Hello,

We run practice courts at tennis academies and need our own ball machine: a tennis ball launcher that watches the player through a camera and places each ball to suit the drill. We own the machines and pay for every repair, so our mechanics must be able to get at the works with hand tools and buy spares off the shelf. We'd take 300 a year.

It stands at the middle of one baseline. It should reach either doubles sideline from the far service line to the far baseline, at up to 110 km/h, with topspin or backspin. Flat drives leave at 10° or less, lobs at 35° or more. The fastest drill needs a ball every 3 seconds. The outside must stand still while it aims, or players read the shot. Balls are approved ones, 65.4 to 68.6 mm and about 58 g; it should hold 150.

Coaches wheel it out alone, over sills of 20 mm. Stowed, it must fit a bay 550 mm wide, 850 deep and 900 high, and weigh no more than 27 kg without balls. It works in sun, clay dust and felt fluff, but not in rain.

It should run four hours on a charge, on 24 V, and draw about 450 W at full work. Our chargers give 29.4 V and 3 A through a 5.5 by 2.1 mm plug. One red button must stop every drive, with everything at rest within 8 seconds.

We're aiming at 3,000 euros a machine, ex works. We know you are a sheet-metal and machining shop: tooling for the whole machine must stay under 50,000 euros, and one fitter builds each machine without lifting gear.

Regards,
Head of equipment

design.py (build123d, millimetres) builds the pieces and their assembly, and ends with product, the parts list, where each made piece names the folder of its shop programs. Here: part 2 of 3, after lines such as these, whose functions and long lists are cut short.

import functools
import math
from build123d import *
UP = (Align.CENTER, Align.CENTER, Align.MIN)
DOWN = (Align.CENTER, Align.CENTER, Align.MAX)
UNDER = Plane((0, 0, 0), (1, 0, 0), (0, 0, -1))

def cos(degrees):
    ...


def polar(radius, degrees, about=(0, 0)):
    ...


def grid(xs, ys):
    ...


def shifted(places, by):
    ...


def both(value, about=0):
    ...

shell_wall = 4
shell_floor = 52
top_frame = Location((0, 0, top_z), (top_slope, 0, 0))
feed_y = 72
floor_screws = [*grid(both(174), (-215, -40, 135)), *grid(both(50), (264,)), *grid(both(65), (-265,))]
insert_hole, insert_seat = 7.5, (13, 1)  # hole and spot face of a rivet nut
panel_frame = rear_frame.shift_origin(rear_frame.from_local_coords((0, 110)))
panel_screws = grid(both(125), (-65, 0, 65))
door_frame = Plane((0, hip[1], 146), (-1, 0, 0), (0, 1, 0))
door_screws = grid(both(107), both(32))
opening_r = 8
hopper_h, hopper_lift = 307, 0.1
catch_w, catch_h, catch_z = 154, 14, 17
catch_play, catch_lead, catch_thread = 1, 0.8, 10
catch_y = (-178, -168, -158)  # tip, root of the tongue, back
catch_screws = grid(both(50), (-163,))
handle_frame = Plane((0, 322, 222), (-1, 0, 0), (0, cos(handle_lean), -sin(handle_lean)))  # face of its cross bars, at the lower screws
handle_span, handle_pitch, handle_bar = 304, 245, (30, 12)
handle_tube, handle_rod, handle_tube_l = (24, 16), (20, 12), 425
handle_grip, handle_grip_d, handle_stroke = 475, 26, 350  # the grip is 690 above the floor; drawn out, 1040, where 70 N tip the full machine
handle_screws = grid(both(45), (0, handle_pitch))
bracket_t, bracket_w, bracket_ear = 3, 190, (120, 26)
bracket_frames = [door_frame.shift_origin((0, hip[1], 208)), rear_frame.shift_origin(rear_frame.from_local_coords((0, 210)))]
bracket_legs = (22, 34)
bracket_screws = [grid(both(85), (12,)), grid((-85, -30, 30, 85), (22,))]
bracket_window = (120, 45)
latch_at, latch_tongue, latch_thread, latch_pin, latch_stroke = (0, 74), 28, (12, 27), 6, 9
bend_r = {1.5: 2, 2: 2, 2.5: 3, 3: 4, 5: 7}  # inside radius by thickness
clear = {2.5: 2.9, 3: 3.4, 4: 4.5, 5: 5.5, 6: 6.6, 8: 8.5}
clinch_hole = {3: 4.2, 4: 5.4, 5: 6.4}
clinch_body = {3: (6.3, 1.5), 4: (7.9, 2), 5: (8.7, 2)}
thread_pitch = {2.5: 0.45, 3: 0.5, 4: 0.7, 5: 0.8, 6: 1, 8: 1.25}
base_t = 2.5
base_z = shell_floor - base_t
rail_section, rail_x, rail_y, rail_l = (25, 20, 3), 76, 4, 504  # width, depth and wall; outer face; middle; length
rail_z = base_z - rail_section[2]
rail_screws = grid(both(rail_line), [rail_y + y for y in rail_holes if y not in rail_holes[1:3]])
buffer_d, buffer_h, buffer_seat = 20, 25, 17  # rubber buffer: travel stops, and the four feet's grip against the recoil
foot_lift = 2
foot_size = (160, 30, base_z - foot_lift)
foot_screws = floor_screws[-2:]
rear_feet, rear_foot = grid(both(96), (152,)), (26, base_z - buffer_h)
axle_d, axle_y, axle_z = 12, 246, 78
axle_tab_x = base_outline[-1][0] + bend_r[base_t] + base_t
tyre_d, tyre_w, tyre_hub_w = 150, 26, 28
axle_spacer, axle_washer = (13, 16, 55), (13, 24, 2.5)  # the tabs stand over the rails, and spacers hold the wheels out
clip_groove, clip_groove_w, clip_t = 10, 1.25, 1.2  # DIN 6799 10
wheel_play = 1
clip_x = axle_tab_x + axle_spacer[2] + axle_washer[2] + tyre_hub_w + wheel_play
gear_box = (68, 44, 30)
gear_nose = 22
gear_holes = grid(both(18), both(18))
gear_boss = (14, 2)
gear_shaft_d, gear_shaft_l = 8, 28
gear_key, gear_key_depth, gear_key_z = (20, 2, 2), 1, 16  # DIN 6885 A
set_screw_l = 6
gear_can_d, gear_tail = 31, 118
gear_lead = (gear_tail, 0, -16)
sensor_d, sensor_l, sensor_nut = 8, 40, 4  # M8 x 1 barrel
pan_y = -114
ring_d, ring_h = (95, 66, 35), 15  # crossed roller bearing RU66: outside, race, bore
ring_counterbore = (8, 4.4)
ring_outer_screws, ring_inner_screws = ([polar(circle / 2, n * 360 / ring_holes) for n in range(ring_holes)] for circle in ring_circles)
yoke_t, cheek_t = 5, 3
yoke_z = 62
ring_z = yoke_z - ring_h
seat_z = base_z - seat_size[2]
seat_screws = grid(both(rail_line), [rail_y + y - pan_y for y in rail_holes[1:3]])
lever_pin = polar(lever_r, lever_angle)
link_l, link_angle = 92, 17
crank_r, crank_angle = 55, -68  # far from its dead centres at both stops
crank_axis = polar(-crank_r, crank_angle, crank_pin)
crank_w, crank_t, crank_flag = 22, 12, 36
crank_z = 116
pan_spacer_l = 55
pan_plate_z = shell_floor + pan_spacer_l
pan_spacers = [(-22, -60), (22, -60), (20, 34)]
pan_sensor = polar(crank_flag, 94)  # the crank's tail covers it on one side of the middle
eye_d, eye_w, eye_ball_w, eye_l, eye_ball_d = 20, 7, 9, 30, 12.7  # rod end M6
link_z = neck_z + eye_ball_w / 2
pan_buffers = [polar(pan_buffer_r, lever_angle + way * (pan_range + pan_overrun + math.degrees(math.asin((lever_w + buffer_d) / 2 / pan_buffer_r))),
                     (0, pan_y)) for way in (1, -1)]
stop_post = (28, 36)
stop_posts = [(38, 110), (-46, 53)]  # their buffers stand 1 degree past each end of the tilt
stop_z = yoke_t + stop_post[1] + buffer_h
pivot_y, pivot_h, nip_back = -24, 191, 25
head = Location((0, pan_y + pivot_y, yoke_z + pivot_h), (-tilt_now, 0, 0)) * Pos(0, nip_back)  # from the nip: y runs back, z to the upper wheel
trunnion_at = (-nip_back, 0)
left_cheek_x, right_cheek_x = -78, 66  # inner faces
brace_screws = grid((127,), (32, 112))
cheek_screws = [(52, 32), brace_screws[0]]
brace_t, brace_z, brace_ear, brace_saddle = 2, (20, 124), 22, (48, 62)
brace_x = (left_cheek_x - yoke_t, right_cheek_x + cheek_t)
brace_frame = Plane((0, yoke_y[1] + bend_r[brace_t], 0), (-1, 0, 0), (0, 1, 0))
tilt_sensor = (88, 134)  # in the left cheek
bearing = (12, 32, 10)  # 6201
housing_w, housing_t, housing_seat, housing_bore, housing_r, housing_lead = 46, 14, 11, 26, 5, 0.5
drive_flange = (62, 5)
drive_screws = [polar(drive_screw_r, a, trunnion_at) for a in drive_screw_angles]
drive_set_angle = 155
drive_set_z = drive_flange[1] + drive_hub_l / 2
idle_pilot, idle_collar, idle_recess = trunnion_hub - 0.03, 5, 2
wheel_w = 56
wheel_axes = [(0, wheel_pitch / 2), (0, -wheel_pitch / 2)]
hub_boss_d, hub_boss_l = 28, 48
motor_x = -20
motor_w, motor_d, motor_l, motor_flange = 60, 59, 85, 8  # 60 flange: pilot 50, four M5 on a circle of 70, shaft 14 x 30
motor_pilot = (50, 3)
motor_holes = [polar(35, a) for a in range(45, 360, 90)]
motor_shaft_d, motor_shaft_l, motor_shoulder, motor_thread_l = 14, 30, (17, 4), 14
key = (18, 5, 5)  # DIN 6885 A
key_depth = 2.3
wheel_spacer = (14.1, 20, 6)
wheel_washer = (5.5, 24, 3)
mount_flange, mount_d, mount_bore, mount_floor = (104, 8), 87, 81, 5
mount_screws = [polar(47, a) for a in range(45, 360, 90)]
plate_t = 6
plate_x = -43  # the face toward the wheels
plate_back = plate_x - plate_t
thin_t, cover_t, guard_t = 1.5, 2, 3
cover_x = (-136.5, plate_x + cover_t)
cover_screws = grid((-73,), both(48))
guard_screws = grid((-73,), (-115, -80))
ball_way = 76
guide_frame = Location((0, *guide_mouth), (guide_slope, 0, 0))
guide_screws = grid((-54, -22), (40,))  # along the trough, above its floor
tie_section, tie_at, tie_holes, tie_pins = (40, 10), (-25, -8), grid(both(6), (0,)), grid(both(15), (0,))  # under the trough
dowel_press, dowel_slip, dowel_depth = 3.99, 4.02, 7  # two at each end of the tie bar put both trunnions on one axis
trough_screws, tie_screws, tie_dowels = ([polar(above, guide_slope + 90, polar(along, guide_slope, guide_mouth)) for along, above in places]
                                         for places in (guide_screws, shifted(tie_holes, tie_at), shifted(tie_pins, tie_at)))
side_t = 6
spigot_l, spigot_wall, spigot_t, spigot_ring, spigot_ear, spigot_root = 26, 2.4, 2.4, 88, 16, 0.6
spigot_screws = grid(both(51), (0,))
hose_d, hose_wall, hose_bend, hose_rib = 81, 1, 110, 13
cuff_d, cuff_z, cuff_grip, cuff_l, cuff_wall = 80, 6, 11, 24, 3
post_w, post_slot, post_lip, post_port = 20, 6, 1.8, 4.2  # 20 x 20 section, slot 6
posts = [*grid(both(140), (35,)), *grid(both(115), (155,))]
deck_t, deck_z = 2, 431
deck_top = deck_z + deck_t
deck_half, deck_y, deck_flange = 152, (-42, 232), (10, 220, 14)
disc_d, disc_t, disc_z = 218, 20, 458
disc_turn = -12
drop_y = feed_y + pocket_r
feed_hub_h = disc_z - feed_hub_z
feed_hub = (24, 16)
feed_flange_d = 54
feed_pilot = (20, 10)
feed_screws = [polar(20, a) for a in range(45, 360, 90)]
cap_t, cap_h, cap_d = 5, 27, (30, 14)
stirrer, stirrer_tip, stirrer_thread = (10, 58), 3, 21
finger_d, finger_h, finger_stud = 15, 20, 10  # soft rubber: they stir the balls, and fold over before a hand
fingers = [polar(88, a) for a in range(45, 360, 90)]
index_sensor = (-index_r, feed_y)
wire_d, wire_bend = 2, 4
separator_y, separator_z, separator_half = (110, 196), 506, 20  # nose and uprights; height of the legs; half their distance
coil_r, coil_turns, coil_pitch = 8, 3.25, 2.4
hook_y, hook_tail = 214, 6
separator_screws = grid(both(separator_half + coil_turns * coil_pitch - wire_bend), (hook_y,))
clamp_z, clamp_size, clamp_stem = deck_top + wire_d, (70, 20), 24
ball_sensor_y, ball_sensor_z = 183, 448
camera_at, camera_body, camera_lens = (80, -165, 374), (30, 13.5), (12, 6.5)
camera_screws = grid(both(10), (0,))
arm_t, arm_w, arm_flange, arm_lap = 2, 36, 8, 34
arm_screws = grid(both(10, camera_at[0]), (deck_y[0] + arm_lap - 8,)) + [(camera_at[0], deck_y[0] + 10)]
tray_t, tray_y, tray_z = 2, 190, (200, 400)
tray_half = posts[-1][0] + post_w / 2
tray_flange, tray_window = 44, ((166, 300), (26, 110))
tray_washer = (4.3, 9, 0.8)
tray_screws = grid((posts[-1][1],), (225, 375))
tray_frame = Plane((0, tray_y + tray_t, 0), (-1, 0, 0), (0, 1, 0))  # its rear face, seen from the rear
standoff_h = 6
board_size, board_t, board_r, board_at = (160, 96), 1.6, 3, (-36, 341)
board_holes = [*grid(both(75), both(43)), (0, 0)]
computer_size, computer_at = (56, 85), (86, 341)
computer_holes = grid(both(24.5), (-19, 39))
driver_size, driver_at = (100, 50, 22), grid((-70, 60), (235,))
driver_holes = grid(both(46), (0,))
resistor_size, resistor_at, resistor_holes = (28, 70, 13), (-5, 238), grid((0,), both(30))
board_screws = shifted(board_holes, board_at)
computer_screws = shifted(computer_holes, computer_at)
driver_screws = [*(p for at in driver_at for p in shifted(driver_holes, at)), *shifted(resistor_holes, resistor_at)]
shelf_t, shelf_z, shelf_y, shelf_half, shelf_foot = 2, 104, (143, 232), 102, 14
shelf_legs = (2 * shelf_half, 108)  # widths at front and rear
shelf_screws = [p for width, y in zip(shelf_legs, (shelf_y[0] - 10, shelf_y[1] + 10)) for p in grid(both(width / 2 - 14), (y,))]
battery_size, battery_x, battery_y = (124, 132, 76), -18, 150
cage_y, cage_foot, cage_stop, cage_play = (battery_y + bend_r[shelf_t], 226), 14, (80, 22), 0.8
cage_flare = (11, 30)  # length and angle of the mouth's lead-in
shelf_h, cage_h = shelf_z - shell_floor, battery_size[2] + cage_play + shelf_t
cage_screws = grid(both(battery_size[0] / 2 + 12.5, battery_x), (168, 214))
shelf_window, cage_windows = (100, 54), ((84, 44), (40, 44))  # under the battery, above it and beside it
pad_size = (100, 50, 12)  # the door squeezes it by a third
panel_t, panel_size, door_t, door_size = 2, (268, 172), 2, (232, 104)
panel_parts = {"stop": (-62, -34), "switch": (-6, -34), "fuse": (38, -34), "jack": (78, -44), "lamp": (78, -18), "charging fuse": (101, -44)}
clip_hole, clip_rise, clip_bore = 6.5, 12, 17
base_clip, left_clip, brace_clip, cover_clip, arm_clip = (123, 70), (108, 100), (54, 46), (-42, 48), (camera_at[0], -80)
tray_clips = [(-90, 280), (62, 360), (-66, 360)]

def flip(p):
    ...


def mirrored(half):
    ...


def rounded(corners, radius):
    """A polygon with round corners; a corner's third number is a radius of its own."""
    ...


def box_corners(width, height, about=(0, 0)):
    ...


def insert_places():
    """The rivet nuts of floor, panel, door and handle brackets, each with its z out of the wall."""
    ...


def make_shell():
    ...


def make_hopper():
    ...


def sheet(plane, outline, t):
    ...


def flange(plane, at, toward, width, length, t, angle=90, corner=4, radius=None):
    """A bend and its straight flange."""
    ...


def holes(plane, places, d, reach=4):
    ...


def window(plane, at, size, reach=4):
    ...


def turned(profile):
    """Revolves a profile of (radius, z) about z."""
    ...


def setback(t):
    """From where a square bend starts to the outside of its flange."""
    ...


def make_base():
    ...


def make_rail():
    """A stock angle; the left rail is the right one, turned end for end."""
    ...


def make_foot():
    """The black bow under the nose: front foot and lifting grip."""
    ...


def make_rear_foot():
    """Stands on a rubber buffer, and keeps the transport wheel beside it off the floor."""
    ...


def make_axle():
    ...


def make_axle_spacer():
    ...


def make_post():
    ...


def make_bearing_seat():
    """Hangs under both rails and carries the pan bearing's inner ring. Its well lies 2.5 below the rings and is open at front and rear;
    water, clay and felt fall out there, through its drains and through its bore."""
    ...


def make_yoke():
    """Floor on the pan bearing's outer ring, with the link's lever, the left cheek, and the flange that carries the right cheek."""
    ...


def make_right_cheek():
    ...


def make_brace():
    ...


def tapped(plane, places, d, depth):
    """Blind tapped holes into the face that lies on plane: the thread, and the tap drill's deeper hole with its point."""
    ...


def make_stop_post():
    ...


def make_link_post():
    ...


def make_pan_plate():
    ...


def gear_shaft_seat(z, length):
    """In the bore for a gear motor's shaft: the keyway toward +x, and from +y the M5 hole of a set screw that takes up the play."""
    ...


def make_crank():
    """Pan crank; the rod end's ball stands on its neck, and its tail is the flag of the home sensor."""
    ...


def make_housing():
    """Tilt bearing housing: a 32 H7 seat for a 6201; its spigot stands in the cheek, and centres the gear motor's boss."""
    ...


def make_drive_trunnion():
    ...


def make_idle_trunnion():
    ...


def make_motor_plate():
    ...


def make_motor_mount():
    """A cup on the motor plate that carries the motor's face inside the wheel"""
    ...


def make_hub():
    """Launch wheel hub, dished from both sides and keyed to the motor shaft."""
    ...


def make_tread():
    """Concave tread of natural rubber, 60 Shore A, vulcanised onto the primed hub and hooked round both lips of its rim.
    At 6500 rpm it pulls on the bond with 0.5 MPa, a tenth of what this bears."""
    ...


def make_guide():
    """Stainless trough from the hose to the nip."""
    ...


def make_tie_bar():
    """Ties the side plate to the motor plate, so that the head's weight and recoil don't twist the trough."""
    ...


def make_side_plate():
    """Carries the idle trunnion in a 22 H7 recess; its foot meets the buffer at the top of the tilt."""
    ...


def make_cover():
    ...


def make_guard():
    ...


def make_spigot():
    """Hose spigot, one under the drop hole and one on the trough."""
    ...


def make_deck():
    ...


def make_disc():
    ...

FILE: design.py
def feed_hub_profile():
    (d, length), (pilot, rise), bore, rim = feed_hub, feed_pilot, gear_shaft_d / 2, feed_flange_d / 2
    return [(bore, 0), (d / 2 - 0.5, 0), (d / 2, 0.5), (d / 2, length), (rim - 0.5, length), (rim, length + 0.5), (rim, feed_hub_h),
            (pilot / 2 - 0.05, feed_hub_h),
            (pilot / 2 - 0.05, feed_hub_h + rise - 0.5), (pilot / 2 - 0.55, feed_hub_h + rise), (bore, feed_hub_h + rise)]


def make_feed_hub():
    with BuildPart() as hub:
        turned(feed_hub_profile())
        holes(Plane.XY.offset(feed_hub_h), feed_screws, 4, feed_hub_h - feed_hub[1])
        gear_shaft_seat(feed_hub[1] / 2, feed_hub[0])
    return hub.part


def cap_profile():
    rim, bore = feed_flange_d / 2, clear[5] / 2
    return [(bore, 0), (rim, 0), (rim, cap_t - 1), (rim - 1, cap_t), (cap_d[0] / 2, cap_t), (cap_d[1] / 2, cap_h), (bore, cap_h)]


def make_cap():
    with BuildPart() as cap:
        turned(cap_profile())
        holes(Plane.XY, feed_screws, clear[4], cap_t)
    return cap.part


def make_stirrer():
    """The white peg that stands up in the hopper."""
    with BuildPart() as peg:
        Cylinder(stirrer[0] / 2, stirrer[1], align=UP)
        fillet(peg.edges().sort_by(Axis.Z)[-1], stirrer_tip)
        tapped(UNDER, [(0, 0)], 5, stirrer_thread)
    return peg.part


def make_separator():
    """Roofs the drop hole, so that only the ball in the pocket falls. It gives every way, with 0.4 to 1.4 N a mm: a half-seated ball or a
    hand pushes it aside. A ball on top of the disc lifts it by 40 at most, with 17 N and 760 MPa in the wire."""
    (nose, rear), floor, top, coil_l = separator_y, wire_d / 2, separator_z - deck_top, coil_turns * coil_pitch
    x, hook_x = separator_half + coil_l, separator_screws[1][0]
    with BuildPart() as separator:
        with BuildLine() as line:
            Line((hook_x - wire_bend, hook_y - hook_tail, floor), (hook_x - wire_bend, hook_y, floor))
            ThreePointArc((hook_x - wire_bend, hook_y, floor), (hook_x, hook_y + wire_bend, floor), (x, hook_y, floor))
            FilletPolyline((x, hook_y, floor), (x, rear, floor), (x, rear, top - coil_r), radius=wire_bend)
            add(Plane((x, rear - coil_r, top - coil_r), (0, 1, 0), (-1, 0, 0)) * Edge.make_helix(coil_pitch, coil_l, coil_r, lefthand=True))
            Line((separator_half, rear - coil_r, top), (separator_half, nose + separator_half, top))
            mirror(about=Plane.YZ)
            ThreePointArc((separator_half, nose + separator_half, top), (0, nose, top), (-separator_half, nose + separator_half, top))
        path = line.wire()
        sweep(Face(Wire.make_circle(wire_d / 2, Plane(path @ 0, z_dir=path % 0))), path)
    return separator.part


def make_separator_clamp():
    """Its foot clamps both hooks of the separator to the deck, and its tab holds the ball sensor."""
    t, root, (width, depth) = thin_t, ball_sensor_y + setback(thin_t), clamp_size
    with BuildPart() as clamp:
        foot = [(clamp_stem / 2, root, 0), (clamp_stem / 2, hook_y - depth / 2), (width / 2, hook_y - depth / 2), (width / 2, hook_y + depth / 2)]
        sheet(Plane.XY, rounded(mirrored(foot), 4), t)
        flange(Plane.XY, (0, root), 270, clamp_stem, ball_sensor_z + 9 - clamp_z - setback(t), t)
        holes(Plane.XY, separator_screws, clear[5])
        holes(Plane.XZ.offset(-ball_sensor_y), [(0, ball_sensor_z - clamp_z)], clear[sensor_d])
    return clamp.part


def make_camera_bracket():
    """A channel under the deck's front edge; the camera stands on the tab that hangs from its end."""
    t, (x, front, z), rear = arm_t, camera_at, deck_y[0] + arm_lap
    top, root = Plane.XY.offset(-t), front + setback(t)
    with BuildPart() as bracket:
        sheet(top, rounded(box_corners(arm_w, rear - root, (x, (root + rear) / 2)), 0), t)
        for way, toward in ((1, 0), (-1, 180)):
            flange(top, (x + way * arm_w / 2, (root + 2 + rear) / 2), toward, rear - root - 2, arm_flange, t, -90)
        flange(top, (x, root), 270, camera_body[0] + 2, deck_z - z + camera_body[0] / 2 - setback(t), t, -90)
        holes(top, arm_screws, clear[4])
        holes(top, [arm_clip], clip_hole)
        holes(Plane.XZ.offset(-front), shifted(camera_screws, (x, z - deck_z)), clear[3])
    return bracket.part


def catch_tongue():
    return Plane.XZ.offset(-catch_y[1]) * rounded(box_corners(catch_w, catch_h, (0, catch_z)), 2)


def catch_body():
    height = catch_z + catch_h / 2
    return Plane.XZ.offset(-catch_y[1]) * rounded(box_corners(catch_w, height, (0, height / 2)), 2)


def make_catch():
    """The white strip: its tongue holds the front of the hopper down."""
    tip, root, back = catch_y
    with BuildPart() as catch:
        extrude(catch_tongue(), root - tip, dir=(0, -1, 0))
        extrude(catch_body(), back - root, dir=(0, 1, 0))
        chamfer(catch.faces().sort_by(Axis.Y)[0].edges(), catch_lead)
        tapped(UNDER, [(x, -y) for x, y in catch_screws], 4, catch_thread)
    return catch.part


# ================================================================ electrics' sheet metal
def channel(face, half, span, legs, t):
    """A U whose web lies on face, half wide to the inside of its legs, which run toward the front."""
    low, high = span
    sheet(face, rounded(box_corners(2 * (half - bend_r[t]), high - low, (0, (low + high) / 2)), 0), t)
    for way, toward in ((1, 0), (-1, 180)):
        flange(face, (way * (half - bend_r[t]), (low + high) / 2), toward, high - low, legs, t, -90, corner=6)


def make_tray():
    with BuildPart() as tray:
        channel(tray_frame.offset(-tray_t), tray_half, tray_z, tray_flange, tray_t)
        holes(tray_frame, [*board_screws, *computer_screws, *driver_screws], clinch_hole[3])
        holes(tray_frame, tray_clips, clip_hole)
        holes(Plane.YZ, tray_screws, clear[4], tray_half + 5)
        window(Plane.YZ, *tray_window, tray_half + 5)
    return tray.part


def hat(top, at, toward, width, height, foot, t):
    """One leg of a hat section, down from the sheet on top, and its foot. Gives the leg's plane."""
    leg_l = height - 2 * setback(t)
    leg = flange(top, at, toward, width, leg_l, t, -90, corner=0)
    flange(leg, (0, leg_l), 90, width, foot, t)
    return leg


def make_shelf():
    t, height = shelf_t, shelf_h
    front, rear = shelf_y[0] + setback(t), shelf_y[1] - setback(t)
    with BuildPart() as shelf:
        top = Plane.XY.offset(height - t)
        sheet(top, rounded(box_corners(2 * shelf_half, rear - front, (0, (front + rear) / 2)), 0), t)
        for y, toward, width in zip((front, rear), (270, 90), shelf_legs):
            hat(top, (0, y), toward, width, height, shelf_foot + 2, t)
        holes(Plane.XY, shelf_screws, clear[4])
        holes(top, cage_screws, clinch_hole[4])
        window(top, (battery_x, (front + rear) / 2), shelf_window)
    return shelf.part


def make_cage():
    """The battery slides into it from the rear, through a flared mouth."""
    t, (front, rear), height, half = shelf_t, cage_y, cage_h, battery_size[0] / 2 + cage_play - bend_r[shelf_t]
    with BuildPart() as cage:
        top = Plane.XY.offset(height - t)
        sheet(top, rounded(box_corners(2 * half, rear - front, (battery_x, (front + rear) / 2)), 0), t)
        for way, toward in ((1, 0), (-1, 180)):
            leg = hat(top, (battery_x + way * half, (front + rear) / 2), toward, rear - front, height, cage_foot, t)
            flange(leg, (-way * (rear - front) / 2, height / 2 - setback(t)), 90 + 90 * way, height - 20, cage_flare[0], t, cage_flare[1])
        flange(top, (battery_x, rear), 90, 2 * half - 12, cage_flare[0], t, cage_flare[1])
        flange(top, (battery_x, front), 270, *cage_stop, t, -90)
        holes(Plane.XY, cage_screws, clear[4])
        window(top, (battery_x, (front + rear) / 2), cage_windows[0])
        window(Plane.YZ.offset(battery_x), ((front + rear) / 2, height / 2), cage_windows[1], half + 5)
    return cage.part


def make_panel():
    with BuildPart() as panel:
        sheet(Plane.XY, rounded(box_corners(*panel_size), 10), panel_t)
        holes(Plane.XY, panel_screws, clear[5])
        for name, d in (("stop", 22.3), ("switch", 12.3), ("fuse", 12.3), ("charging fuse", 12.3), ("jack", 8.3), ("lamp", 8.3)):
            holes(Plane.XY, [panel_parts[name]], d)
    return panel.part


def handle_bracket(frame, leg, screws):
    """A U from the shell's wall, on which frame lies, to a cross bar of the tow handle. Gives the plane of its web, and the web's length."""
    t, normal = bracket_t, handle_frame.z_dir
    length = ((handle_frame.origin - frame.origin).dot(normal) - setback(t)) / frame.z_dir.dot(normal) - setback(t)
    sheet(frame, rounded(mirrored([(bracket_w / 2, 0, 0), (bracket_w / 2, leg)]), 4), t)
    web = flange(frame, (0, 0), 270, bracket_w, length, t)
    flange(web, (0, length), 90, *bracket_ear, t, 90 - frame.z_dir.get_angle(normal))
    holes(frame, screws, clear[5])
    holes(handle_frame, handle_screws, clinch_hole[5])
    return web, length


def make_lower_bracket():
    with BuildPart() as bracket:
        handle_bracket(bracket_frames[0], bracket_legs[0], bracket_screws[0])
    return bracket.part


def make_upper_bracket():
    """Its tongue carries the latch that holds the rear of the hopper down."""
    frame, half = bracket_frames[1], latch_tongue / 2
    with BuildPart() as bracket:
        web, length = handle_bracket(frame, bracket_legs[1], bracket_screws[1])
        sheet(frame, rounded(mirrored([(half, bracket_legs[1], 0), (half, latch_at[1] + latch_thread[0])]), 10), bracket_t)
        holes(frame, [latch_at], latch_thread[0] + 0.3)
        extrude(web * rounded(box_corners(*bracket_window, (0, length / 2)), opening_r), bracket_t, dir=web.z_dir, mode=Mode.SUBTRACT)
    return bracket.part


def make_door():
    with BuildPart() as door:
        sheet(Plane.XY, rounded(box_corners(*door_size), 10), door_t)
        holes(Plane.XY, door_screws, clear[5])
    return door.part


def make_pad():
    with BuildPart() as pad:
        sheet(Plane.XY, rounded(box_corners(*pad_size[:2]), 5), pad_size[2])
    return pad.part


def make_board():
    with BuildPart() as board:
        sheet(Plane.XY, rounded(box_corners(*board_size), board_r), board_t)
        holes(Plane.XY, board_holes, 3.2)
    return board.part


# ================================================================ bought parts
HEADS = {"ISO7380": {2.5: (4.7, 1.4), 3: (5.7, 1.65), 4: (7.6, 2.2), 5: (9.5, 2.75), 6: (10.5, 3.3)}, "ISO4762": {4: (7, 4), 5: (8.5, 5)}}
KEYS = {"ISO7380": {2.5: 1.5, 3: 2, 4: 2.5, 5: 3, 6: 4}, "ISO4762": {4: 3, 5: 4}, "ISO4026": {5: 2.5}}
NUTS = {"ISO4035": {4: (7, 2), 6: (10, 3), 8: (13, 4), 12: (18, 6)}}


def hexagon(flats, height, mode=Mode.ADD, z=0):
    corners = [polar(flats / 2 / cos(30), a) for a in range(0, 360, 60)]
    extrude(Pos(Z=z) * rounded(corners, 0), height, dir=(0, 0, 1), mode=mode)


def ring(bore, outside, height, z=0):
    turned([(bore / 2, z), (outside / 2, z), (outside / 2, z + height), (bore / 2, z + height)])


@functools.cache
def standard(name):
    """A screw, nut or press-in part by its standard's name, such as ISO7380 M5x12."""
    kind, size = name.split()
    d, length = (*map(float, size.lstrip("M").split("x")), 0)[:2]
    with BuildPart() as part:
        if kind in KEYS or kind == "ROD":
            top, tip = 0, [(0, 0), (d / 2, 0), (d / 2, 0.12 * d - length), (0.38 * d, -length), (0, -length)]
            if kind in HEADS:
                across_head, top = HEADS[kind][d]
                r = across_head / 2
                crown = [(r, 0.15 * top), (0.9 * r, 0.4 * top), (0.7 * r, 0.72 * top), (0.41 * r, top)] if kind == "ISO7380" else [(r, 0.9 * top),
                        (0.9 * r, top)]
                tip = [(0, top), *reversed(crown), (r, 0), *tip[1:]]
            turned(tip)
            if kind in KEYS:
                hexagon(KEYS[kind][d], d, Mode.SUBTRACT, top - (0.6 * top or 0.6 * d))
        elif kind in NUTS:
            hexagon(*NUTS[kind][d])
            Cylinder(d / 2, 30, mode=Mode.SUBTRACT)
        elif kind == "ISO2338":
            turned([(0, 0), (0.4 * d, 0), (d / 2, 0.1 * d), (d / 2, length - 0.1 * d), (0.4 * d, length), (0, length)])
        elif kind == "CLINCH":
            ring(d, *clinch_body[d])
            ring(d, clinch_hole[d], 0.9, -0.9)
        else:
            ring(d, clinch_hole[3], length)
    return part.part


def plain_ring(bore, outside, height):
    with BuildPart() as part:
        ring(bore, outside, height)
    return part.part


def make_e_clip():
    with BuildPart() as clip:
        ring(clip_groove, 20, clip_t)
        extrude(rounded([(0, -4.2), (4, -4.2), (11, -5.5), (11, 5.5), (4, 4.2), (0, 4.2)], 0), clip_t, dir=(0, 0, 1), mode=Mode.SUBTRACT)
    return clip.part


def make_transport_wheel():
    bore, r, side = axle_d / 2 + 0.15, tyre_d / 2, (tyre_hub_w - tyre_w) / 2
    half = [(bore, 0), (12, 0), (12, 11), (r - 22, 11), (r - 20, side), (r, side, 9)]
    with BuildPart() as wheel:
        turned([*half, *((p[0], tyre_hub_w - p[1], *p[2:]) for p in reversed(half))])
    return wheel.part


def make_pan_outer_ring():
    with BuildPart() as part:
        ring(ring_d[1], ring_d[0], ring_h)
        holes(Plane.XY, ring_outer_screws, clear[4], ring_h)
        holes(Plane.XY, ring_outer_screws, *ring_counterbore)
    return part.part


def make_pan_inner_ring():
    with BuildPart() as part:
        ring(ring_d[2], ring_d[1] - 0.1, ring_h)
        holes(Plane.XY, ring_inner_screws, 4, ring_h)
    return part.part


def make_key(size):
    with BuildPart() as part:
        with BuildSketch():
            SlotOverall(*size[:2])
        extrude(amount=size[2])
    return part.part


def key_place(shaft_d, size, hub_depth, z):
    """Where a key lies in its shaft, toward +x."""
    return Pos(shaft_d / 2 + hub_depth - 0.2 - size[2], 0, z) * Rot(0, 90, 0)


gear_key_at = key_place(gear_shaft_d, gear_key, gear_key_depth, gear_key_z)
key_at = key_place(motor_shaft_d, key, key_depth, motor_shaft_l - 1 - key[0] / 2)


@functools.cache
def make_gear_case():
    """Worm gearmotor, its mounting face on z = 0 and its motor along +x."""
    length, width, height = gear_box
    with BuildPart() as case:
        extrude(rounded(box_corners(length, width, (length / 2 - gear_nose, 0)), 3), height, dir=(0, 0, -1))
        Cylinder(gear_boss[0] / 2, gear_boss[1], align=UP)
        with Locations(Plane((length - gear_nose, 0, gear_lead[2]), z_dir=(1, 0, 0))):
            Cylinder(gear_can_d / 2, gear_tail - length + gear_nose, align=UP)
        chamfer(case.edges().sort_by(Axis.X)[-1], 2)
        holes(Plane.XY, gear_holes, 4.3, height)
        holes(Plane.XY, [(0, 0)], gear_shaft_d + 0.04, 24)
    return case.part


@functools.cache
def make_gear_shaft():
    r = gear_shaft_d / 2 - 0.01
    with BuildPart() as shaft:
        turned([(0, -23.9), (r, -23.9), (r, gear_shaft_l - 0.5), (r - 0.5, gear_shaft_l), (0, gear_shaft_l)])
        add(gear_key_at * make_key(gear_key), mode=Mode.SUBTRACT)
    return shaft.part


def make_motor_case():
    with BuildPart() as case:
        extrude(rounded(box_corners(motor_w, motor_w), 6), motor_flange, dir=(0, 0, -1))
        Cylinder(motor_d / 2, motor_l, align=DOWN)
        chamfer(case.edges().sort_by(Axis.Z)[0], 2)
        Cylinder(motor_pilot[0] / 2 - 0.015, motor_pilot[1], align=UP)
        holes(Plane.XY, motor_holes, 5, motor_flange)
        holes(Plane.XY, [(0, 0)], motor_shoulder[0] + 0.06, motor_l - 6)
    return case.part


def make_motor_shaft():
    r, (shoulder, seat), end = motor_shaft_d / 2 - 0.01, motor_shoulder, motor_shaft_l
    with BuildPart() as shaft:
        turned([(0, 6.1 - motor_l), (shoulder / 2, 6.1 - motor_l), (shoulder / 2, seat), (r, seat), (r, end - 0.5), (r - 0.5, end), (0, end)])
        holes(Plane.XY.offset(end), [(0, 0)], 5, motor_thread_l)
        add(key_at * make_key(key), mode=Mode.SUBTRACT)
    return shaft.part


def make_finger():
    """Rubber buffer with one stud, which is bonded into its foot."""
    with BuildPart() as finger:
        turned([(0, -finger_stud), (2, -finger_stud), (2, 0), (finger_d / 2, 0), (finger_d / 2, finger_h, 3), (0, finger_h)])
    return finger.part


def handle_tubes(section, start, end, mode=Mode.ADD):
    for x in both(handle_span / 2):
        extrude(Plane.XZ.offset(-start) * rounded(box_corners(*section, (x, handle_tube[1] / 2 + 2)), 4), end - start, dir=(0, 1, 0), mode=mode)


def make_handle_frame():
    """The telescopic handle's outer tubes and their cross bars, which lie on z = 0."""
    (width, t), (tube_w, tube_t) = handle_bar, handle_tube
    with BuildPart() as frame:
        handle_tubes(handle_tube, 0, handle_tube_l)
        for y in (0, handle_pitch):
            handle_tubes((tube_w + 4, tube_t + 4), y - width / 2, y + width / 2)
            sheet(Plane.XY, rounded(box_corners(handle_span, width, (0, y)), 0), t)
        handle_tubes((handle_rod[0] + 0.06, handle_rod[1] + 0.06), 0, handle_tube_l, Mode.SUBTRACT)
        holes(Plane.XY, handle_screws, clear[5], t)
    return frame.part


def make_handle_grip():
    """Its inner tubes and the grip, with the button that frees them."""
    with BuildPart() as grip:
        handle_tubes(handle_rod, 0, handle_grip)
        with Locations((0, handle_grip, handle_tube[1] / 2 + 2)):
            Cylinder(handle_grip_d / 2, handle_span + handle_tube[0], rotation=(0, 90, 0))
            Box(40, handle_grip_d / 2 + 3, 12, align=(Align.CENTER, Align.MIN, Align.CENTER))
    return grip.part


def make_latch_body():
    """Index plunger; its collar stands on z = 0."""
    with BuildPart() as body:
        hexagon(14, 5)
        Cylinder(latch_thread[0] / 2, latch_thread[1], align=DOWN)
        holes(Plane.XY, [(0, 0)], latch_pin + 0.06, latch_thread[1])
    return body.part


def make_latch_pin():
    r, tip = latch_pin / 2, -latch_thread[1] - latch_stroke
    with BuildPart() as pin:
        turned([(0, tip), (r - 0.6, tip), (r, tip + 0.6), (r, 5), (7, 5), (7, 14), (12.5, 17), (12.5, 23, 2), (0, 23)])
    return pin.part


def make_rod_eye():
    with BuildPart() as eye:
        Cylinder(eye_d / 2, eye_w)
        with Locations(Plane.YZ.offset(8)):
            Cone(3.4, 5, 8, align=UP)
        with Locations(Plane.YZ.offset(16)):
            Cylinder(5, eye_l - 16, align=UP)
        holes(Plane.YZ.offset(eye_l), [(0, 0)], 6, 12)
        Sphere(eye_ball_d / 2, mode=Mode.SUBTRACT)
    return eye.part


def make_rod_ball():
    with BuildPart() as ball:
        Sphere(eye_ball_d / 2 - 0.03)
        Box(eye_d, eye_d, eye_ball_w, mode=Mode.INTERSECT)
        Cylinder(3.01, eye_d, mode=Mode.SUBTRACT)
    return ball.part


def make_buffer():
    r = buffer_d / 2
    with BuildPart() as buffer:
        turned([(2.7, 0), (r, 0), (r, buffer_h, 1.5), (5.5, buffer_h), (5.5, buffer_seat), (2.7, buffer_seat)])
    return buffer.part


def make_spacer():
    with BuildPart() as spacer:
        hexagon(8, pan_spacer_l)
        for z in (0, pan_spacer_l):
            holes(Plane.XY.offset(z), [(0, 0)], 5, 14)
    return spacer.part

def make_sensor():
    """Its lens on z = 0, looking along +z."""
    with BuildPart() as sensor:
        turned([(0, 0), (sensor_d / 2 - 0.4, 0), (sensor_d / 2, -0.4), (sensor_d / 2, 6 - sensor_l), (2.5, -sensor_l), (0, -sensor_l)])
    return sensor.part


def make_insert():
    """Rivet nut for plastics, as set: its slotted shank has folded into four legs behind the wall. The wall's outside is z = 0."""
    r, (flange_d, flange_t), legs = insert_hole / 2, insert_seat, -shell_wall - 1.5
    with BuildPart() as insert:
        turned([(2.8, 0), (flange_d / 2 - 0.15, 0), (flange_d / 2 - 0.15, -flange_t), (r, -flange_t), (r, legs), (r - 0.1, legs), (r - 0.1, -13),
                (2.5, -13), (2.5, legs), (2.8, legs)])
        with Locations((0, 0, legs)):
            with PolarLocations(r - 0.5, 4, 45):
                Box(4.5, 4, -shell_wall - legs, align=(Align.MIN, Align.CENTER, Align.MIN))
    return insert.part


def make_t_nut():
    """Its face on z = 0 bears under the lips of the slot."""
    with BuildPart() as nut:
        section = mirrored([(2.8, 1.2), (2.8, 0), (5, 0), (5, -1.4), (2.6, -3.6)])
        extrude(Plane.XZ * rounded(section, 0), 6, both=True)
        Cylinder(2, 10, mode=Mode.SUBTRACT)
    return nut.part


def make_cable_clip(grip):
    """Cable tie with a split, barbed peg for sheet as thick as grip; the cables run along y."""
    neck = clip_hole / 2 - 0.08
    with BuildPart() as clip:
        Box(12, 9, 3, align=UP)
        turned([(0, 0), (neck, 0), (neck, -grip - 0.05), (neck + 0.45, -grip - 0.05), (neck - 0.6, -grip - 3), (0, -grip - 3)])
        Box(4.2, 9, grip + 3, align=DOWN, mode=Mode.SUBTRACT)
        with Locations(Plane.XZ.location * Pos(0, clip_rise)):
            Cylinder(clip_bore / 2 + 1.2, 4.6)
            Cylinder(clip_bore / 2, 8, mode=Mode.SUBTRACT)
    return clip.part


def head_point(x, y, z):
    return (head * Pos(x, y, z)).position


spigot_on_guide = head * guide_frame * Plane((0, 0, ball_way / 2), (1, 0, 0), (0, 1, 0)).location
spigot_on_deck = Pos(0, drop_y, deck_z) * UNDER.location
hose_frame = spigot_on_deck * Pos(Z=cuff_z + cuff_grip)


def make_hose():
    end = hose_frame.inverse() * spigot_on_guide * Pos(Z=cuff_z + cuff_grip)
    way = Plane(end).z_dir
    knee = end.position - way * (end.position.Y / way.Y)
    with BuildPart() as hose:
        with BuildLine() as line:
            FilletPolyline((0, 0, 0), knee, end.position, radius=hose_bend)
        path, outside = line.wire(), hose_d / 2 + hose_wall
        with BuildSketch():
            Circle(outside)
        sweep(path=path)
        count = int(path.length / hose_rib) - 3
        for k in range(count + 1):
            place = (k + 1.5) / (count + 3)
            with Locations(Plane(path @ place, (1, 0, 0), path % place)):
                Cylinder(outside + 1.2, 2.5)
        with BuildSketch():
            Circle(hose_d / 2)
        sweep(path=path, mode=Mode.SUBTRACT)
    return hose.part


def make_cuff():
    grip, socket, outside = cuff_d / 2, hose_d / 2 + hose_wall, cuff_d / 2 + cuff_wall
    with BuildPart() as cuff:
        turned([(grip, 0), (outside, 0), (outside, cuff_l), (socket, cuff_l), (socket, cuff_grip), (grip, cuff_grip)])
    return cuff.part


def make_hose_clamp():
    r = cuff_d / 2 + cuff_wall
    with BuildPart() as clamp:
        ring(2 * r, 2 * r + 1.4, 9)
        with Locations((0, r + 0.3, 0)):
            Box(18, 8, 9, align=(Align.CENTER, Align.MIN, Align.MIN))
        with Locations(Plane((9, r + 4.3, 4.5), z_dir=(1, 0, 0))):
            Cylinder(3.5, 6, align=UP)
    return clamp.part


def make_camera():
    side, depth = camera_body
    with BuildPart() as camera:
        extrude(rounded(box_corners(side, side), 3), depth)
        Cylinder(camera_lens[0] / 2, depth + camera_lens[1], align=UP)
        holes(Plane.XY, camera_screws, 3, 6)
    return camera.part


def make_driver():
    length, width, height = driver_size
    with BuildPart() as driver:
        extrude(rounded(box_corners(length, width), 2), 3)
        Box(length - 18, width - 16, height, align=UP)
        Box(length - 30, width, 13, align=UP)
        with Locations((0, 0, height)):
            with GridLocations(8, 0, 9, 1):
                Box(4, width, 10, mode=Mode.SUBTRACT)
        holes(Plane.XY, driver_holes, clear[3])
    return driver.part


def make_resistor():
    width, length, height = resistor_size
    with BuildPart() as resistor:
        extrude(rounded(box_corners(width, length), 2), 3)
        Box(width, length - 20, height, align=UP)
        holes(Plane.XY, resistor_holes, clear[3])
    return resistor.part


def make_computer():
    with BuildPart() as computer:
        extrude(rounded(box_corners(*computer_size), 3), board_t)
        with Locations((0, 10, 0)):
            Box(38, 40, 16, align=UP)
        with Locations(*grid((-18, 0, 18), (-33,))):
            Box(15, 19, 16, align=UP)
        holes(Plane.XY, computer_holes, 2.7)
    return computer.part


def make_battery():
    width, length, height = battery_size
    with BuildPart() as battery:
        Box(width, length, height, align=(Align.CENTER, Align.MIN, Align.MIN))
        fillet(battery.edges(), 5)
        with Locations((width / 2, length - 16, height / 2)):
            Box(16, 24, 36)
        with Locations((-width / 2, length - 16, height / 2)):
            Box(12, 10, 16)
    return battery.part


def panel_unit(profile):
    with BuildPart() as unit:
        turned(profile)
    return unit.part


def make_stop_button():
    return panel_unit([(0, -32), (9, -32), (9, -24), (11, -24), (11, 0), (14, 0), (14, 6), (8, 6), (8, 13), (17, 13), (17, 18), (12, 22), (0, 24)])


def make_main_switch():
    """Toggle switch; it stands behind the panel, whose rear face is z = 0."""
    with BuildPart() as switch:
        Box(17, 30, 24, align=DOWN)
        turned([(0, 0), (6, 0), (6, 10), (2, 10), (3, 26, 2), (0, 26)])
    return switch.part


def make_fuse_holder():
    return panel_unit([(0, -34), (4, -34), (5.5, -28), (5.5, -12), (6, -12), (6, 0), (8, 0), (8, 3), (6.5, 3), (6.5, 11, 1.5), (0, 11)])


def make_jack():
    return panel_unit([(0, -13), (3.25, -13), (3.25, -8), (4, -8), (4, 0), (5, 0), (5, 2), (2.8, 2), (2.8, -7), (0, -7)])


def make_lamp():
    return panel_unit([(0, -16), (3, -16), (3, -10), (4, -10), (4, 0), (5, 0), (5, 1.5), (2.5, 2), (2.5, 4, 1.9), (0, 4)])


# ================================================================ where things go
WORLD = Location()
OVER = Rot(180, 0, 0)
base_frame = Pos(Z=base_z)
seat_frame = Pos(0, pan_y, seat_z)
ring_frame = Pos(0, pan_y, ring_z)
yoke_frame = Pos(0, pan_y, yoke_z)
deck_frame = Pos(Z=deck_z)
pan_drive = Pos(*crank_axis, pan_plate_z)
crank_frame = Pos(*crank_axis, crank_z) * Rot(0, 0, crank_angle)
link_frame = Pos(lever_pin[0], pan_y + lever_pin[1], link_z) * Rot(0, 0, link_angle)
link_ends = [link_frame, link_frame * Pos(link_l, 0) * Rot(0, 0, 180)]
disc_frame = Pos(0, feed_y, disc_z) * Rot(0, 0, disc_turn)
feed_hub_frame = disc_frame * Pos(Z=-feed_hub_h)
panel = panel_frame.location
door = door_frame.location
tray = tray_frame.location
handle = handle_frame.location
latch = bracket_frames[1].location * Pos(*latch_at, bracket_t)


def side(frame, x):
    """The plane across the machine at x, with its z toward +x."""
    return frame * Plane.YZ.offset(x).location


def spots(frame, places, z=0, under=False):
    """Places on a frame at height z; under: the part is turned over."""
    return [frame * Pos(*place, z) * (OVER if under else WORLD) for place in places]


def both_sides(frame, places, x, inward=False):
    """Places on two walls at -x and +x, facing away from the middle or toward it."""
    return [*spots(side(frame, -x), places, under=not inward), *spots(side(frame, x), places, under=inward)]


def set_screw(frame, z):
    return frame * Plane((0, gear_shaft_d / 2 - 0.01 + set_screw_l, z), z_dir=(0, 1, 0)).location


def sensor_nuts(frame, wall):
    """Both nuts of a sensor that stands in a wall, its lens just proud of the first."""
    return [frame * Pos(Z=-0.5 - sensor_nut), frame * Pos(Z=-0.5 - sensor_nut - wall) * OVER]


pivot = yoke_frame * Pos(0, pivot_y, pivot_h)
head_axis = head * Pos(0, *trunnion_at)
rails = [Pos(way * rail_x, rail_y, base_z) * Rot(0, 0, 90 + 90 * way) * OVER for way in (-1, 1)]
housings = [side(pivot, left_cheek_x), side(pivot, right_cheek_x) * OVER]
bearings = [place * Pos(Z=housing_t - housing_seat) for place in housings]
drive_trunnion = side(head_axis, plate_back) * Rot(0, 0, drive_set_angle - 90) * Rot(0, 180, 0)
tilt_gear = side(pivot, left_cheek_x - yoke_t)
feed_gear = Pos(0, feed_y, deck_z)
gear_cases = [pan_drive * Rot(0, 0, -90), tilt_gear, feed_gear]
gear_shafts = [pan_drive * Rot(0, 0, crank_angle), side(head_axis, left_cheek_x - yoke_t) * Rot(0, 0, drive_set_angle + 90),
               feed_gear * Rot(0, 0, disc_turn)]
mounts = spots(side(head, plate_x), wheel_axes)
motors = spots(side(head, motor_x), wheel_axes)
hubs = spots(side(head, -wheel_w / 2), wheel_axes)
proud = sensor_nut + 0.5
sensors = [pan_drive * Pos(*pan_sensor, cheek_t + proud), side(yoke_frame, left_cheek_x + proud) * Pos(*tilt_sensor),
           Pos(*index_sensor, deck_top + proud), Plane((0, ball_sensor_y - proud, ball_sensor_z), z_dir=(0, -1, 0)).location]
buffers = [*spots(WORLD, pan_buffers, shell_floor), *spots(yoke_frame, stop_posts, stop_z - buffer_h)]
soles = spots(WORLD, [*foot_screws, *rear_feet], buffer_h, True)
spigots = [spigot_on_guide, spigot_on_deck]
axle_ends = [Plane((way * (axle_tab_x + axle_spacer[2]), axle_y, axle_z), (0, 0, 1), (way, 0, 0)).location for way in (-1, 1)]
camera = Plane(camera_at, (1, 0, 0), (0, -1, 0)).location
trough = head * guide_frame
inserts = insert_places()
clips = [Pos(*base_clip, shell_floor), side(yoke_frame, left_cheek_x - yoke_t) * Pos(*left_clip) * OVER,
         yoke_frame * brace_frame.location * Pos(*flip(brace_clip), brace_t),
         *spots(tray, tray_clips, -tray_t, True), side(head, cover_x[0] + cover_t) * Pos(*cover_clip), Pos(*arm_clip, deck_z - arm_t) * OVER]

# Standard fasteners by their job: the standard's name, and where each copy goes.
# All but the trough's nuts are zinc-plated. Screws and nuts on yoke, link, head, wheels and disc go in with medium thread locker;
# those of the hose spigots have a nylon patch instead, since the locker cracks ABS.
fasteners = {
    "Base buffer nut": ("CLINCH M5", [*spots(base_frame, pan_buffers, under=True), *spots(base_frame, rear_feet, base_t)]),
    "Base nut": ("CLINCH M4", spots(base_frame, shelf_screws, under=True)),
    "Rail nut": ("CLINCH M5", spots(base_frame, rail_screws, base_t)),
    "Rail screw": ("ISO7380 M5x10", spots(WORLD, rail_screws, rail_z, True)),
    "Seat screw": ("ISO7380 M5x12", spots(base_frame * Pos(0, pan_y), seat_screws, base_t)),
    "Pan bearing screw": ("ISO7380 M4x16", spots(seat_frame, ring_inner_screws, under=True)),
    "Yoke screw": ("ISO4762 M4x16", spots(ring_frame, ring_outer_screws, ring_counterbore[1], True)),
    "Cheek nut": ("CLINCH M5", [*spots(side(yoke_frame, right_cheek_x - yoke_t), cheek_screws, under=True),
                                *spots(side(yoke_frame, left_cheek_x), brace_screws),
                                *spots(side(yoke_frame, right_cheek_x), brace_screws[1:], under=True)]),
    "Cheek screw": ("ISO7380 M5x16", [side(yoke_frame, brace_x[1] + t) * Pos(*place) for place, t in zip(cheek_screws, (0, brace_t))]),
    "Brace screw": ("ISO7380 M5x12", [*spots(side(yoke_frame, brace_x[0] - brace_t), brace_screws, under=True),
                                      *spots(side(yoke_frame, brace_x[1] + brace_t), brace_screws[1:])]),
    "Stop post screw": ("ISO7380 M5x16", spots(yoke_frame, stop_posts, under=True)),
    "Link post screw": ("ISO7380 M6x16", spots(yoke_frame, [lever_pin], under=True)),
    "Buffer screw": ("ISO7380 M5x25", [place * Pos(Z=buffer_seat) for place in buffers]),
    "Pan plate nut": ("CLINCH M4", spots(pan_drive, gear_holes, cheek_t)),
    "Pan motor screw": ("ISO4762 M4x35", spots(pan_drive, gear_holes, -gear_box[2], True)),
    "Pan plate screw": ("ISO7380 M5x12", spots(pan_drive, pan_spacers, cheek_t)),
    "Pan spacer screw": ("ISO7380 M5x12", spots(base_frame * Pos(*crank_axis), pan_spacers, under=True)),
    "Set screw": (f"ISO4026 M5x{set_screw_l}", [set_screw(crank_frame, crank_t / 2), set_screw(drive_trunnion, drive_set_z),
                                                set_screw(feed_hub_frame, feed_hub[1] / 2)]),
    "Link rod": ("ROD M6x52", [side(link_frame, link_l / 2 + 26)]),
    "Link nut": ("ISO4035 M6", [side(end, eye_l) for end in link_ends]),
    "Link screw": ("ISO7380 M6x20", [end * Pos(Z=eye_ball_w / 2) for end in link_ends]),
    "Sensor nut": ("ISO4035 M8x1", [nut for place, wall in zip(sensors, (cheek_t, yoke_t, deck_t, thin_t)) for nut in sensor_nuts(place, wall)]),
    # Their tips stand out of the motor plate beside the nip, and end outside the ball's way.
    "Trunnion screw": ("ISO4762 M4x16", spots(side(head, plate_back - drive_flange[1]), drive_screws, under=True)),
    "Idle screw": ("ISO7380 M6x16", [side(head_axis, -plate_x) * OVER]),
    "Motor screw": ("ISO7380 M5x12", [spot for place in motors for spot in spots(place, motor_holes, mount_floor)]),
    "Mount screw": ("ISO7380 M5x16", [spot for place in mounts for spot in spots(place, mount_screws, -plate_t, True)]),
    "Wheel screw": ("ISO4762 M5x25", [place * Pos(Z=hub_boss_l + wheel_washer[2]) for place in hubs]),
    "Trough nut": ("CLINCH M4", [*both_sides(trough, guide_screws, -plate_x - thin_t, inward=True),
                                 *spots(spigot_on_guide, spigot_screws, -thin_t, True)]),
    "Trough screw": ("ISO7380 M4x10", spots(side(head, plate_back), trough_screws, under=True)),
    "Side plate screw": ("ISO7380 M4x10", spots(side(head, side_t - plate_x), trough_screws)),
    "Tie screw": ("ISO7380 M5x16", spots(side(head, plate_back), tie_screws, under=True)),
    "Side tie screw": ("ISO7380 M5x16", spots(side(head, side_t - plate_x), tie_screws)),
    "Dowel": ("ISO2338 4x12", both_sides(head, tie_dowels, -plate_x - dowel_depth)),
    "Spigot screw": ("ISO7380 M4x8", [spot for place in spigots for spot in spots(place, spigot_screws, spigot_t)]),
    "Guard screw": ("ISO7380 M4x8", spots(side(head, plate_back - guard_t), guard_screws, under=True)),
    "Cover screw": ("ISO7380 M4x8", spots(side(head, plate_x + cover_t), cover_screws)),
    "Camera screw": ("ISO7380 M3x6", spots(camera, camera_screws, -arm_t, True)),
    "Camera bracket screw": ("ISO7380 M4x8", spots(deck_frame, arm_screws, -arm_t, True)),
    "Housing screw": ("ISO7380 M4x12", spots(side(pivot, right_cheek_x + cheek_t), gear_holes)),
    "Tilt motor screw": ("ISO4762 M4x45", spots(tilt_gear, gear_holes, -gear_box[2], True)),
    "Post screw": ("ISO7380 M5x12", spots(base_frame, posts, under=True)),
    "Deck screw": ("ISO7380 M5x12", spots(deck_frame, posts, deck_t)),
    "Deck nut": ("CLINCH M4", [*spots(feed_gear, gear_holes, deck_t), *spots(deck_frame * Pos(0, drop_y), spigot_screws, deck_t),
                               *spots(deck_frame, arm_screws, deck_t)]),
    "Separator nut": ("CLINCH M5", spots(deck_frame, separator_screws, under=True)),
    "Feed motor screw": ("ISO4762 M4x35", spots(feed_gear, gear_holes, -gear_box[2], True)),
    "Disc screw": ("ISO7380 M4x30", spots(disc_frame, feed_screws, disc_t + cap_t)),
    "Stirrer screw": ("ISO4762 M5x45", [disc_frame * Pos(Z=disc_t) * OVER]),
    "Separator screw": ("ISO7380 M5x10", spots(WORLD, separator_screws, clamp_z + thin_t)),
    "Board standoff": ("STANDOFF M3x8", spots(tray, board_screws, -tray_t)),
    "Computer standoff": ("STANDOFF M2.5x8", spots(tray, computer_screws, -tray_t)),
    "Driver nut": ("CLINCH M3", spots(tray, driver_screws, -tray_t, True)),
    "Board screw": ("ISO7380 M3x6", spots(tray, board_screws, standoff_h + board_t)),
    "Computer screw": ("ISO7380 M2.5x6", spots(tray, computer_screws, standoff_h + board_t)),
    "Driver screw": ("ISO7380 M3x8", spots(tray, driver_screws, 3)),
    "Tray screw": ("ISO7380 M4x8", both_sides(WORLD, tray_screws, tray_half + tray_t + tray_washer[2])),
    "Shelf nut": ("CLINCH M4", spots(WORLD, cage_screws, shelf_z - shelf_t, True)),
    "Shelf screw": ("ISO7380 M4x8", spots(WORLD, shelf_screws, shell_floor + shelf_t)),
    "Cage screw": ("ISO7380 M4x8", spots(WORLD, cage_screws, shelf_z + shelf_t)),
    "Catch screw": ("ISO7380 M4x12", spots(top_frame, catch_screws, -shell_wall, True)),
    "Shell screw": ("ISO7380 M5x16", spots(base_frame, floor_screws[:-2], under=True)),
    "Foot screw": ("ISO4762 M5x60", [place * Pos(Z=buffer_seat) for place in soles[:2]]),
    "Rear foot screw": ("ISO4762 M5x50", [place * Pos(Z=buffer_seat) for place in soles[2:]]),
    "Bracket nut": ("CLINCH M5", spots(handle, handle_screws, -bracket_t, True)),
    "Bracket screw": ("ISO7380 M5x16", [spot for frame, places in zip(bracket_frames, bracket_screws)
                                        for spot in spots(frame.location, places, bracket_t)]),
    "Handle screw": ("ISO7380 M5x20", spots(handle, handle_screws, handle_bar[1])),
    "Latch nut": ("ISO4035 M12x1.5", [latch * Pos(Z=-bracket_t) * OVER]),
    "Switch nut": ("ISO4035 M12x1", [panel * Pos(*panel_parts["switch"], panel_t),
                                     *spots(panel, [panel_parts["fuse"], panel_parts["charging fuse"]], under=True)]),
    "Jack nut": ("ISO4035 M8x1", spots(panel, [panel_parts["jack"], panel_parts["lamp"]], under=True)),
    "Panel screw": ("ISO7380 M5x16", spots(panel, panel_screws, panel_t)),
    "Door screw": ("ISO7380 M5x16", spots(door, door_screws, door_t)),
}


def fitted(job):
    name, places = fasteners[job]
    return [place * standard(name) for place in places]


def placed(piece, places):
    return [place * piece for place in places]


def on_panel(name):
    return panel * Pos(*panel_parts[name], panel_t)


if __name__ == "__main__":
    assembly = Compound(children=[
        base_frame * make_base(),  # Base-1
        *placed(make_rail(), rails),  # Base rail
        WORLD * make_shell(),  # Shell-1
        top_frame * Pos(Z=hopper_lift) * make_hopper(),  # Hopper-1
        top_frame * make_catch(),  # Hopper catch-1
        Pos(0, foot_screws[0][1] + foot_size[1] / 2, foot_lift) * Plane.XZ.location * make_foot(),  # Foot-1
        *placed(make_rear_foot(), spots(WORLD, rear_feet, buffer_h)),  # Rear foot
        Pos(0, axle_y, axle_z) * Rot(0, 90, 0) * make_axle(),  # Axle-1
        *placed(make_axle_spacer(), [end * Pos(Z=-axle_spacer[2]) for end in axle_ends]),  # Axle spacer
        *placed(plain_ring(*axle_washer), axle_ends),  # Axle washer
        *placed(make_transport_wheel(), [end * Pos(Z=axle_washer[2] + wheel_play / 2) for end in axle_ends]),  # Transport wheel
        *placed(make_e_clip(), [end * Pos(Z=clip_x - axle_tab_x - axle_spacer[2] + 0.02) for end in axle_ends]),  # Axle clip
        *placed(make_post(), spots(WORLD, posts, shell_floor)),  # Post
        *placed(make_insert(), inserts),  # Shell insert
        WORLD * make_lower_bracket(),  # Lower handle bracket-1
        WORLD * make_upper_bracket(),  # Upper handle bracket-1
        handle * make_handle_frame(),  # Tow handle-1
        handle * make_handle_grip(),  # Tow handle grip-1
        latch * make_latch_body(),  # Hopper latch-1
        latch * make_latch_pin(),  # Hopper latch pin-1

        seat_frame * make_bearing_seat(),  # Bearing seat-1
        ring_frame * make_pan_inner_ring(),  # Pan bearing inner ring-1
        ring_frame * make_pan_outer_ring(),  # Pan bearing outer ring-1
        yoke_frame * make_yoke(),  # Yoke-1
        yoke_frame * make_right_cheek(),  # Right cheek-1
        yoke_frame * make_brace(),  # Yoke brace-1
        *placed(make_stop_post(), [place * Pos(Z=-stop_post[1]) for place in buffers[2:]]),  # Stop post
        *placed(make_buffer(), [*buffers, *soles]),  # Buffer
        yoke_frame * Pos(*lever_pin, yoke_t) * make_link_post(),  # Link post-1
        pan_drive * make_pan_plate(),  # Pan motor plate-1
        *placed(make_spacer(), spots(pan_drive, pan_spacers, -pan_spacer_l)),  # Pan spacer
        *placed(make_gear_case(), gear_cases),  # Gearmotor
        *placed(make_gear_shaft(), gear_shafts),  # Gearmotor shaft
        *placed(make_key(gear_key), [place * gear_key_at for place in gear_shafts]),  # Gearmotor key
        crank_frame * make_crank(),  # Pan crank-1
        *placed(make_rod_eye(), link_ends),  # Rod end
        *placed(make_rod_ball(), link_ends),  # Rod end ball
        *placed(make_sensor(), sensors),  # Sensor

        *placed(make_housing(), housings),  # Bearing housing
        *placed(plain_ring(18.5, *bearing[1:]), bearings),  # Tilt bearing outer ring
        *placed(plain_ring(bearing[0], 18.4, bearing[2]), bearings),  # Tilt bearing inner ring
        drive_trunnion * make_drive_trunnion(),  # Drive trunnion-1
        side(head_axis, side_t - idle_recess - plate_x) * make_idle_trunnion(),  # Idle trunnion-1
        side(head, plate_back) * make_motor_plate(),  # Motor plate-1
        side(head, -plate_x) * make_side_plate(),  # Side plate-1
        side(trough, plate_x) * Pos(*tie_at) * make_tie_bar(),  # Tie bar-1
        trough * make_guide(),  # Ball guide-1
        head * make_cover(),  # Motor cover-1
        head * make_guard(),  # Wheel guard-1
        *placed(make_motor_mount(), mounts),  # Motor mount
        *placed(make_motor_case(), motors),  # Launch motor
        *placed(make_motor_shaft(), motors),  # Launch motor shaft
        *placed(make_key(key), [place * key_at for place in motors]),  # Key
        *placed(plain_ring(*wheel_spacer), [place * Pos(Z=motor_shoulder[1]) for place in motors]),  # Wheel spacer
        *placed(make_hub(), hubs),  # Wheel hub
        *placed(make_tread(), hubs),  # Tread
        *placed(plain_ring(*wheel_washer), [place * Pos(Z=hub_boss_l) for place in hubs]),  # Wheel washer

        deck_frame * make_deck(),  # Feeder deck-1
        *placed(make_spigot(), spigots),  # Hose spigot
        hose_frame * make_hose(),  # Feed hose-1
        *placed(make_cuff(), [place * Pos(Z=cuff_z) for place in spigots]),  # Hose cuff
        *placed(make_hose_clamp(), [spigot_on_guide * Pos(Z=cuff_z + 1) * Rot(0, 0, 90), spigot_on_deck * Pos(Z=cuff_z + 1) * Rot(0, 0, 135)]),  # Hose clamp
        feed_hub_frame * make_feed_hub(),  # Feed hub-1
        disc_frame * make_disc(),  # Feed disc-1
        disc_frame * Pos(Z=disc_t) * make_cap(),  # Disc cap-1
        disc_frame * Pos(Z=disc_t + cap_h) * make_stirrer(),  # Stirrer peg-1
        *placed(make_finger(), spots(disc_frame, fingers, disc_t)),  # Stirrer finger
        Pos(Z=deck_top) * make_separator(),  # Separator-1
        Pos(Z=clamp_z) * make_separator_clamp(),  # Separator clamp-1
        deck_frame * make_camera_bracket(),  # Camera bracket-1
        camera * make_camera(),  # Camera-1

        WORLD * make_tray(),  # Board tray-1
        *placed(make_t_nut(), both_sides(WORLD, tray_screws, tray_half - post_lip)),  # Slot nut
        *placed(plain_ring(*tray_washer), both_sides(WORLD, tray_screws, tray_half + tray_t)),  # Tray washer
        tray * Pos(*board_at, standoff_h) * make_board(),  # Controller board-1
        tray * Pos(*computer_at, standoff_h) * make_computer(),  # Vision computer-1
        *placed(make_driver(), spots(tray, driver_at)),  # Wheel driver
        tray * Pos(*resistor_at) * make_resistor(),  # Braking resistor-1
        Pos(Z=shell_floor) * make_shelf(),  # Battery shelf-1
        Pos(Z=shelf_z) * make_cage(),  # Battery cage-1
        Pos(battery_x, battery_y, shelf_z) * make_battery(),  # Battery-1
        door * make_door(),  # Battery door-1
        door * Pos(-battery_x, 0, -pad_size[2]) * make_pad(),  # Battery pad-1
        panel * make_panel(),  # Control panel-1
        on_panel("stop") * make_stop_button(),  # Stop button-1
        on_panel("stop") * Pos(Z=-panel_t) * OVER * plain_ring(22, 28, 5),  # Stop button nut-1
        on_panel("switch") * Pos(Z=-panel_t) * make_main_switch(),  # Main switch-1
        on_panel("fuse") * make_fuse_holder(),  # Fuse holder-1
        on_panel("charging fuse") * make_fuse_holder(),  # Charging fuse holder-1
        on_panel("jack") * make_jack(),  # Charging socket-1
        on_panel("lamp") * make_lamp(),  # Status lamp-1
        clips[0] * make_cable_clip(base_t),  # Base clip-1
        clips[1] * make_cable_clip(yoke_t),  # Yoke clip-1
        *placed(make_cable_clip(tray_t), clips[2:]),  # Cable clip

        *fitted("Base buffer nut"),  # Base buffer nut
        *fitted("Base nut"),  # Base nut
        *fitted("Rail nut"),  # Rail nut
        *fitted("Rail screw"),  # Rail screw
        *fitted("Seat screw"),  # Seat screw
        *fitted("Pan bearing screw"),  # Pan bearing screw
        *fitted("Yoke screw"),  # Yoke screw
        *fitted("Cheek nut"),  # Cheek nut
        *fitted("Cheek screw"),  # Cheek screw
        *fitted("Brace screw"),  # Brace screw
        *fitted("Stop post screw"),  # Stop post screw
        *fitted("Link post screw"),  # Link post screw
        *fitted("Buffer screw"),  # Buffer screw
        *fitted("Pan plate nut"),  # Pan plate nut
        *fitted("Pan motor screw"),  # Pan motor screw
        *fitted("Pan plate screw"),  # Pan plate screw
        *fitted("Pan spacer screw"),  # Pan spacer screw
        *fitted("Set screw"),  # Set screw
        *fitted("Link rod"),  # Link rod
        *fitted("Link nut"),  # Link nut
        *fitted("Link screw"),  # Link screw
        *fitted("Sensor nut"),  # Sensor nut
        *fitted("Trunnion screw"),  # Trunnion screw
        *fitted("Idle screw"),  # Idle screw
        *fitted("Motor screw"),  # Motor screw
        *fitted("Mount screw"),  # Mount screw
        *fitted("Wheel screw"),  # Wheel screw
        *fitted("Trough nut"),  # Trough nut
        *fitted("Trough screw"),  # Trough screw
        *fitted("Side plate screw"),  # Side plate screw
        *fitted("Tie screw"),  # Tie screw
        *fitted("Side tie screw"),  # Side tie screw
        *fitted("Dowel"),  # Dowel
        *fitted("Spigot screw"),  # Spigot screw
        *fitted("Guard screw"),  # Guard screw
        *fitted("Cover screw"),  # Cover screw
        *fitted("Camera screw"),  # Camera screw
        *fitted("Camera bracket screw"),  # Camera bracket screw
        *fitted("Housing screw"),  # Housing screw
        *fitted("Tilt motor screw"),  # Tilt motor screw
        *fitted("Post screw"),  # Post screw
        *fitted("Deck screw"),  # Deck screw
        *fitted("Deck nut"),  # Deck nut
        *fitted("Feed motor screw"),  # Feed motor screw
        *fitted("Disc screw"),  # Disc screw
        *fitted("Stirrer screw"),  # Stirrer screw
        *fitted("Separator nut"),  # Separator nut
        *fitted("Separator screw"),  # Separator screw
        *fitted("Board standoff"),  # Board standoff
        *fitted("Computer standoff"),  # Computer standoff
        *fitted("Driver nut"),  # Driver nut
        *fitted("Board screw"),  # Board screw
        *fitted("Computer screw"),  # Computer screw
        *fitted("Driver screw"),  # Driver screw
        *fitted("Tray screw"),  # Tray screw
        *fitted("Shelf nut"),  # Shelf nut
        *fitted("Shelf screw"),  # Shelf screw
        *fitted("Cage screw"),  # Cage screw
        *fitted("Catch screw"),  # Catch screw
        *fitted("Shell screw"),  # Shell screw
        *fitted("Foot screw"),  # Foot screw
        *fitted("Rear foot screw"),  # Rear foot screw
        *fitted("Bracket nut"),  # Bracket nut
        *fitted("Bracket screw"),  # Bracket screw
        *fitted("Handle screw"),  # Handle screw
        *fitted("Latch nut"),  # Latch nut
        *fitted("Switch nut"),  # Switch nut
        *fitted("Jack nut"),  # Jack nut
        *fitted("Panel screw"),  # Panel screw
        *fitted("Door screw"),  # Door screw
    ])

    def copies(name, *numbers):
        """The names of some copies of a piece, or of all fasteners of a job."""
        return [f"{name}-{n}" for n in numbers or range(1, len(fasteners[name][1]) + 1)]

    def jobs(*names):
        return [copy for name in names for copy in copies(name)]

    def xyz(vector):
        return [round(v, 4) for v in Vector(vector)]

    def toward(frame, x=0, y=0, z=0):
        """A direction of a frame."""
        return xyz((frame * Pos(x, y, z)).position - frame.position)

    def made(folder, material, finish, **more):
        return {"folder": folder, "material": material, "finish": finish, **more}

    def unit(name, grams, material, finish, *threads, **more):
        return {"bought": name, "grams": grams, "material": material, "finish": finish,
                **({"threads": [t for row in threads for t in row]} if threads else {}), **more}

    def taps(d, places, start, end, pitch=None, male=False):
        return [{"male": male, "d": d, "pitch": pitch or thread_pitch[d], "from": xyz((*p, start)), "to": xyz((*p, end))} for p in places]

    def stud(d, pitch, start, end):
        return taps(d, [(0, 0)], start, end, pitch, True)

    def put(names, way, travel, **more):
        return {"put": names if isinstance(names, list) else [names], "from": xyz(way), "travel": travel, **more}

    def drive_in(job, *numbers, travel=None):
        """Steps for the fasteners of a job, one for each side that they come from."""
        name, places = fasteners[job]
        length = standard(name).bounding_box().size.Z
        sides = {}
        for n in numbers or range(1, len(places) + 1):
            sides.setdefault(tuple(toward(places[n - 1], z=-1 if "STANDOFF" in name else 1)), []).append(f"{job}-{n}")
        return [put(names, way, travel or math.ceil(length) + 6) for way, names in sides.items()]

    def group(name, first, *steps):
        return {"group": name, "steps": [{"put": first if isinstance(first, list) else [first]}, *steps]}

    def sensor_in(n):
        """A sensor goes through its wall with the rear nut on it; the front nut follows."""
        way = toward(sensors[n - 1], z=-1)
        return [group(f"sensor {n}", f"Sensor-{n}", put(f"Sensor nut-{2 * n}", toward(sensors[n - 1], z=1), 16)), put(f"@sensor {n}", way, 12),
                *drive_in("Sensor nut", 2 * n - 1, travel=5)]

    def inserts_in():
        """The rivet nuts go in from outside, wall by wall."""
        walls_in = {}
        for n, place in enumerate(inserts, 1):
            walls_in.setdefault(tuple(toward(place, z=1)), []).append(f"Shell insert-{n}")
        return [put(names, way, 25) for way, names in walls_in.items()]

    def pressed(job, sheet_copy, *numbers):
        return [[copy, sheet_copy, "press"] for copy in copies(job, *numbers)]

    def keyed(n):
        return group(f"gearmotor {n}", [f"Gearmotor-{n}", f"Gearmotor shaft-{n}"], put(f"Gearmotor key-{n}", toward(gear_shafts[n - 1], x=1), 10))

    ABOVE, BELOW, RIGHT, LEFT, REAR = (0, 0, 1), (0, 0, -1), (1, 0, 0), (-1, 0, 0), (0, 1, 0)
